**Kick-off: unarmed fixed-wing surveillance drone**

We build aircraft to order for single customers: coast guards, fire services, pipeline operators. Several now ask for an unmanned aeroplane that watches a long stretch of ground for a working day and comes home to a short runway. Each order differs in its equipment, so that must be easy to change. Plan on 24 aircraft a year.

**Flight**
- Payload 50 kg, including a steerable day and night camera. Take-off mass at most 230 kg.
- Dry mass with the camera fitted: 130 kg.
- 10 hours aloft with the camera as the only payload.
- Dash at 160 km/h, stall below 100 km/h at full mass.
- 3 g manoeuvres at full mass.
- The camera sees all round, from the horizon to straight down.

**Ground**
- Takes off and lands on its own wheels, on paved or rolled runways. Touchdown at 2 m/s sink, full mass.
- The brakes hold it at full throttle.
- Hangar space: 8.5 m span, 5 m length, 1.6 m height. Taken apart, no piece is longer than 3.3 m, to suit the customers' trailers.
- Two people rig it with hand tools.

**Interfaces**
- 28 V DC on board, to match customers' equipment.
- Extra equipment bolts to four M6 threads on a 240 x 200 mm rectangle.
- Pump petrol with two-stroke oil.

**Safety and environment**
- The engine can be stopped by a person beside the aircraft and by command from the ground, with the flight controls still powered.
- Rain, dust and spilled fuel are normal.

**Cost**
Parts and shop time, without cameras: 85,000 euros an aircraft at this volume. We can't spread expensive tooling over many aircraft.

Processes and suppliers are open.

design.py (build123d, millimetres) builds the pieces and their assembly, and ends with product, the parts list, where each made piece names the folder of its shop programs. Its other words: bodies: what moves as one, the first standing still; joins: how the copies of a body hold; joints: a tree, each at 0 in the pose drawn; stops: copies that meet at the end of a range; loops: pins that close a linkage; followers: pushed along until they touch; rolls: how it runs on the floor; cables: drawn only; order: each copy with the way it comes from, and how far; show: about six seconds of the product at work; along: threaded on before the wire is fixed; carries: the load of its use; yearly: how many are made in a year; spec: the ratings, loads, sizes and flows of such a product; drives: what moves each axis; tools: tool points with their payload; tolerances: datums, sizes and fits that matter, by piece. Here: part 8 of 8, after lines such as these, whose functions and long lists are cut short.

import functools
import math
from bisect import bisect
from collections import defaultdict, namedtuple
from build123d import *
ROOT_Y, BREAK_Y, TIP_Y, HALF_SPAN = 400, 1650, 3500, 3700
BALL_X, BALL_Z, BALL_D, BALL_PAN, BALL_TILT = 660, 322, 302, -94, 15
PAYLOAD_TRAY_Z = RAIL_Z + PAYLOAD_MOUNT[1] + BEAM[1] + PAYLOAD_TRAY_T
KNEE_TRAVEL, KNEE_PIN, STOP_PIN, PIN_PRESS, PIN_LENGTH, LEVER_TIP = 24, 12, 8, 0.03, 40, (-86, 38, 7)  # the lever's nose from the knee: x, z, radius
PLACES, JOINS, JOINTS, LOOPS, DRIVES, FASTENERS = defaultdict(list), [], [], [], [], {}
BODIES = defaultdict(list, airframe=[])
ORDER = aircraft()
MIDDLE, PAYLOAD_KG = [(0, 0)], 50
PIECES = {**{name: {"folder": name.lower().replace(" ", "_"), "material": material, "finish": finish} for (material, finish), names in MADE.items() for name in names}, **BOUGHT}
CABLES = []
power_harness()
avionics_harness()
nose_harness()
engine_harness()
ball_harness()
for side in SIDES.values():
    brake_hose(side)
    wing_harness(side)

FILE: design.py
product = {
    "name": "Surveillance aircraft",
    "yearly": 24,
    "pieces": PIECES,
    "bodies": dict(BODIES),
    "joins": JOINS,
    "joints": sorted(JOINTS, key=lambda joint: ["airframe", "steering", "pan", "knee", joint["on"]].index(joint["on"])),
    "loops": LOOPS,
    "stops": [{"joint": "knee", "at": angle, "between": ["Leg rocker-1", "Stop pin-1"]} for angle in (0, KNEE_TRAVEL)],
    "followers": [{"joint": "plunger", "between": ["Leg strut rod-1", "Leg rocker-1"], "toward": -1}],
    "rolls": {"along": [1, 0, 0], "wheels": [["port wheel", "Main tyre-1"], ["starboard wheel", "Main tyre-2"], ["nose wheel", "Nose wheel-1"]]},
    "drives": DRIVES,
    "tools": [{"on": "Payload tray-1", "at": [BALL_X, 0, PAYLOAD_TRAY_Z], "payload_kg": PAYLOAD_KG}],
    "carries": [{"on": ["Payload tray-1"], "newtons": round(9.81 * PAYLOAD_KG)}],
    "tolerances": {"together": [["Spar frame", "Spar cheek"]]},  # the fork's two plates are reamed as a pair
    "cables": CABLES,
    "order": ORDER,
    "show": [
        {"light": True, "seconds": 0.3},
        {"move": {"port aileron": 20, "starboard aileron": -20, "elevator": 25, "port rudder": 25, "starboard rudder": 25, "steering": 30, "pan": 94, "propeller": 360}, "seconds": 1.2},
        {"move": {"port aileron": -20, "starboard aileron": 20, "elevator": -25, "port rudder": -25, "starboard rudder": -25, "steering": -30, "tilt": -60, "propeller": 900}, "seconds": 1.4},
        {"move": {"port aileron": 0, "starboard aileron": 0, "elevator": 0, "port rudder": 0, "starboard rudder": 0, "steering": 0, "port flap": 30, "starboard flap": 30, "throttle": 40, "propeller": 1620}, "seconds": 1.2},
        {"move": {"roll": 1500, "propeller": 3600, "elevator": -15, "pan": -60, "tilt": -10}, "seconds": 2.4, "steady": True},
    ],
    "spec": {"size": [4500, 2 * HALF_SPAN, None], "grams": 130000, "volts": 28},
}
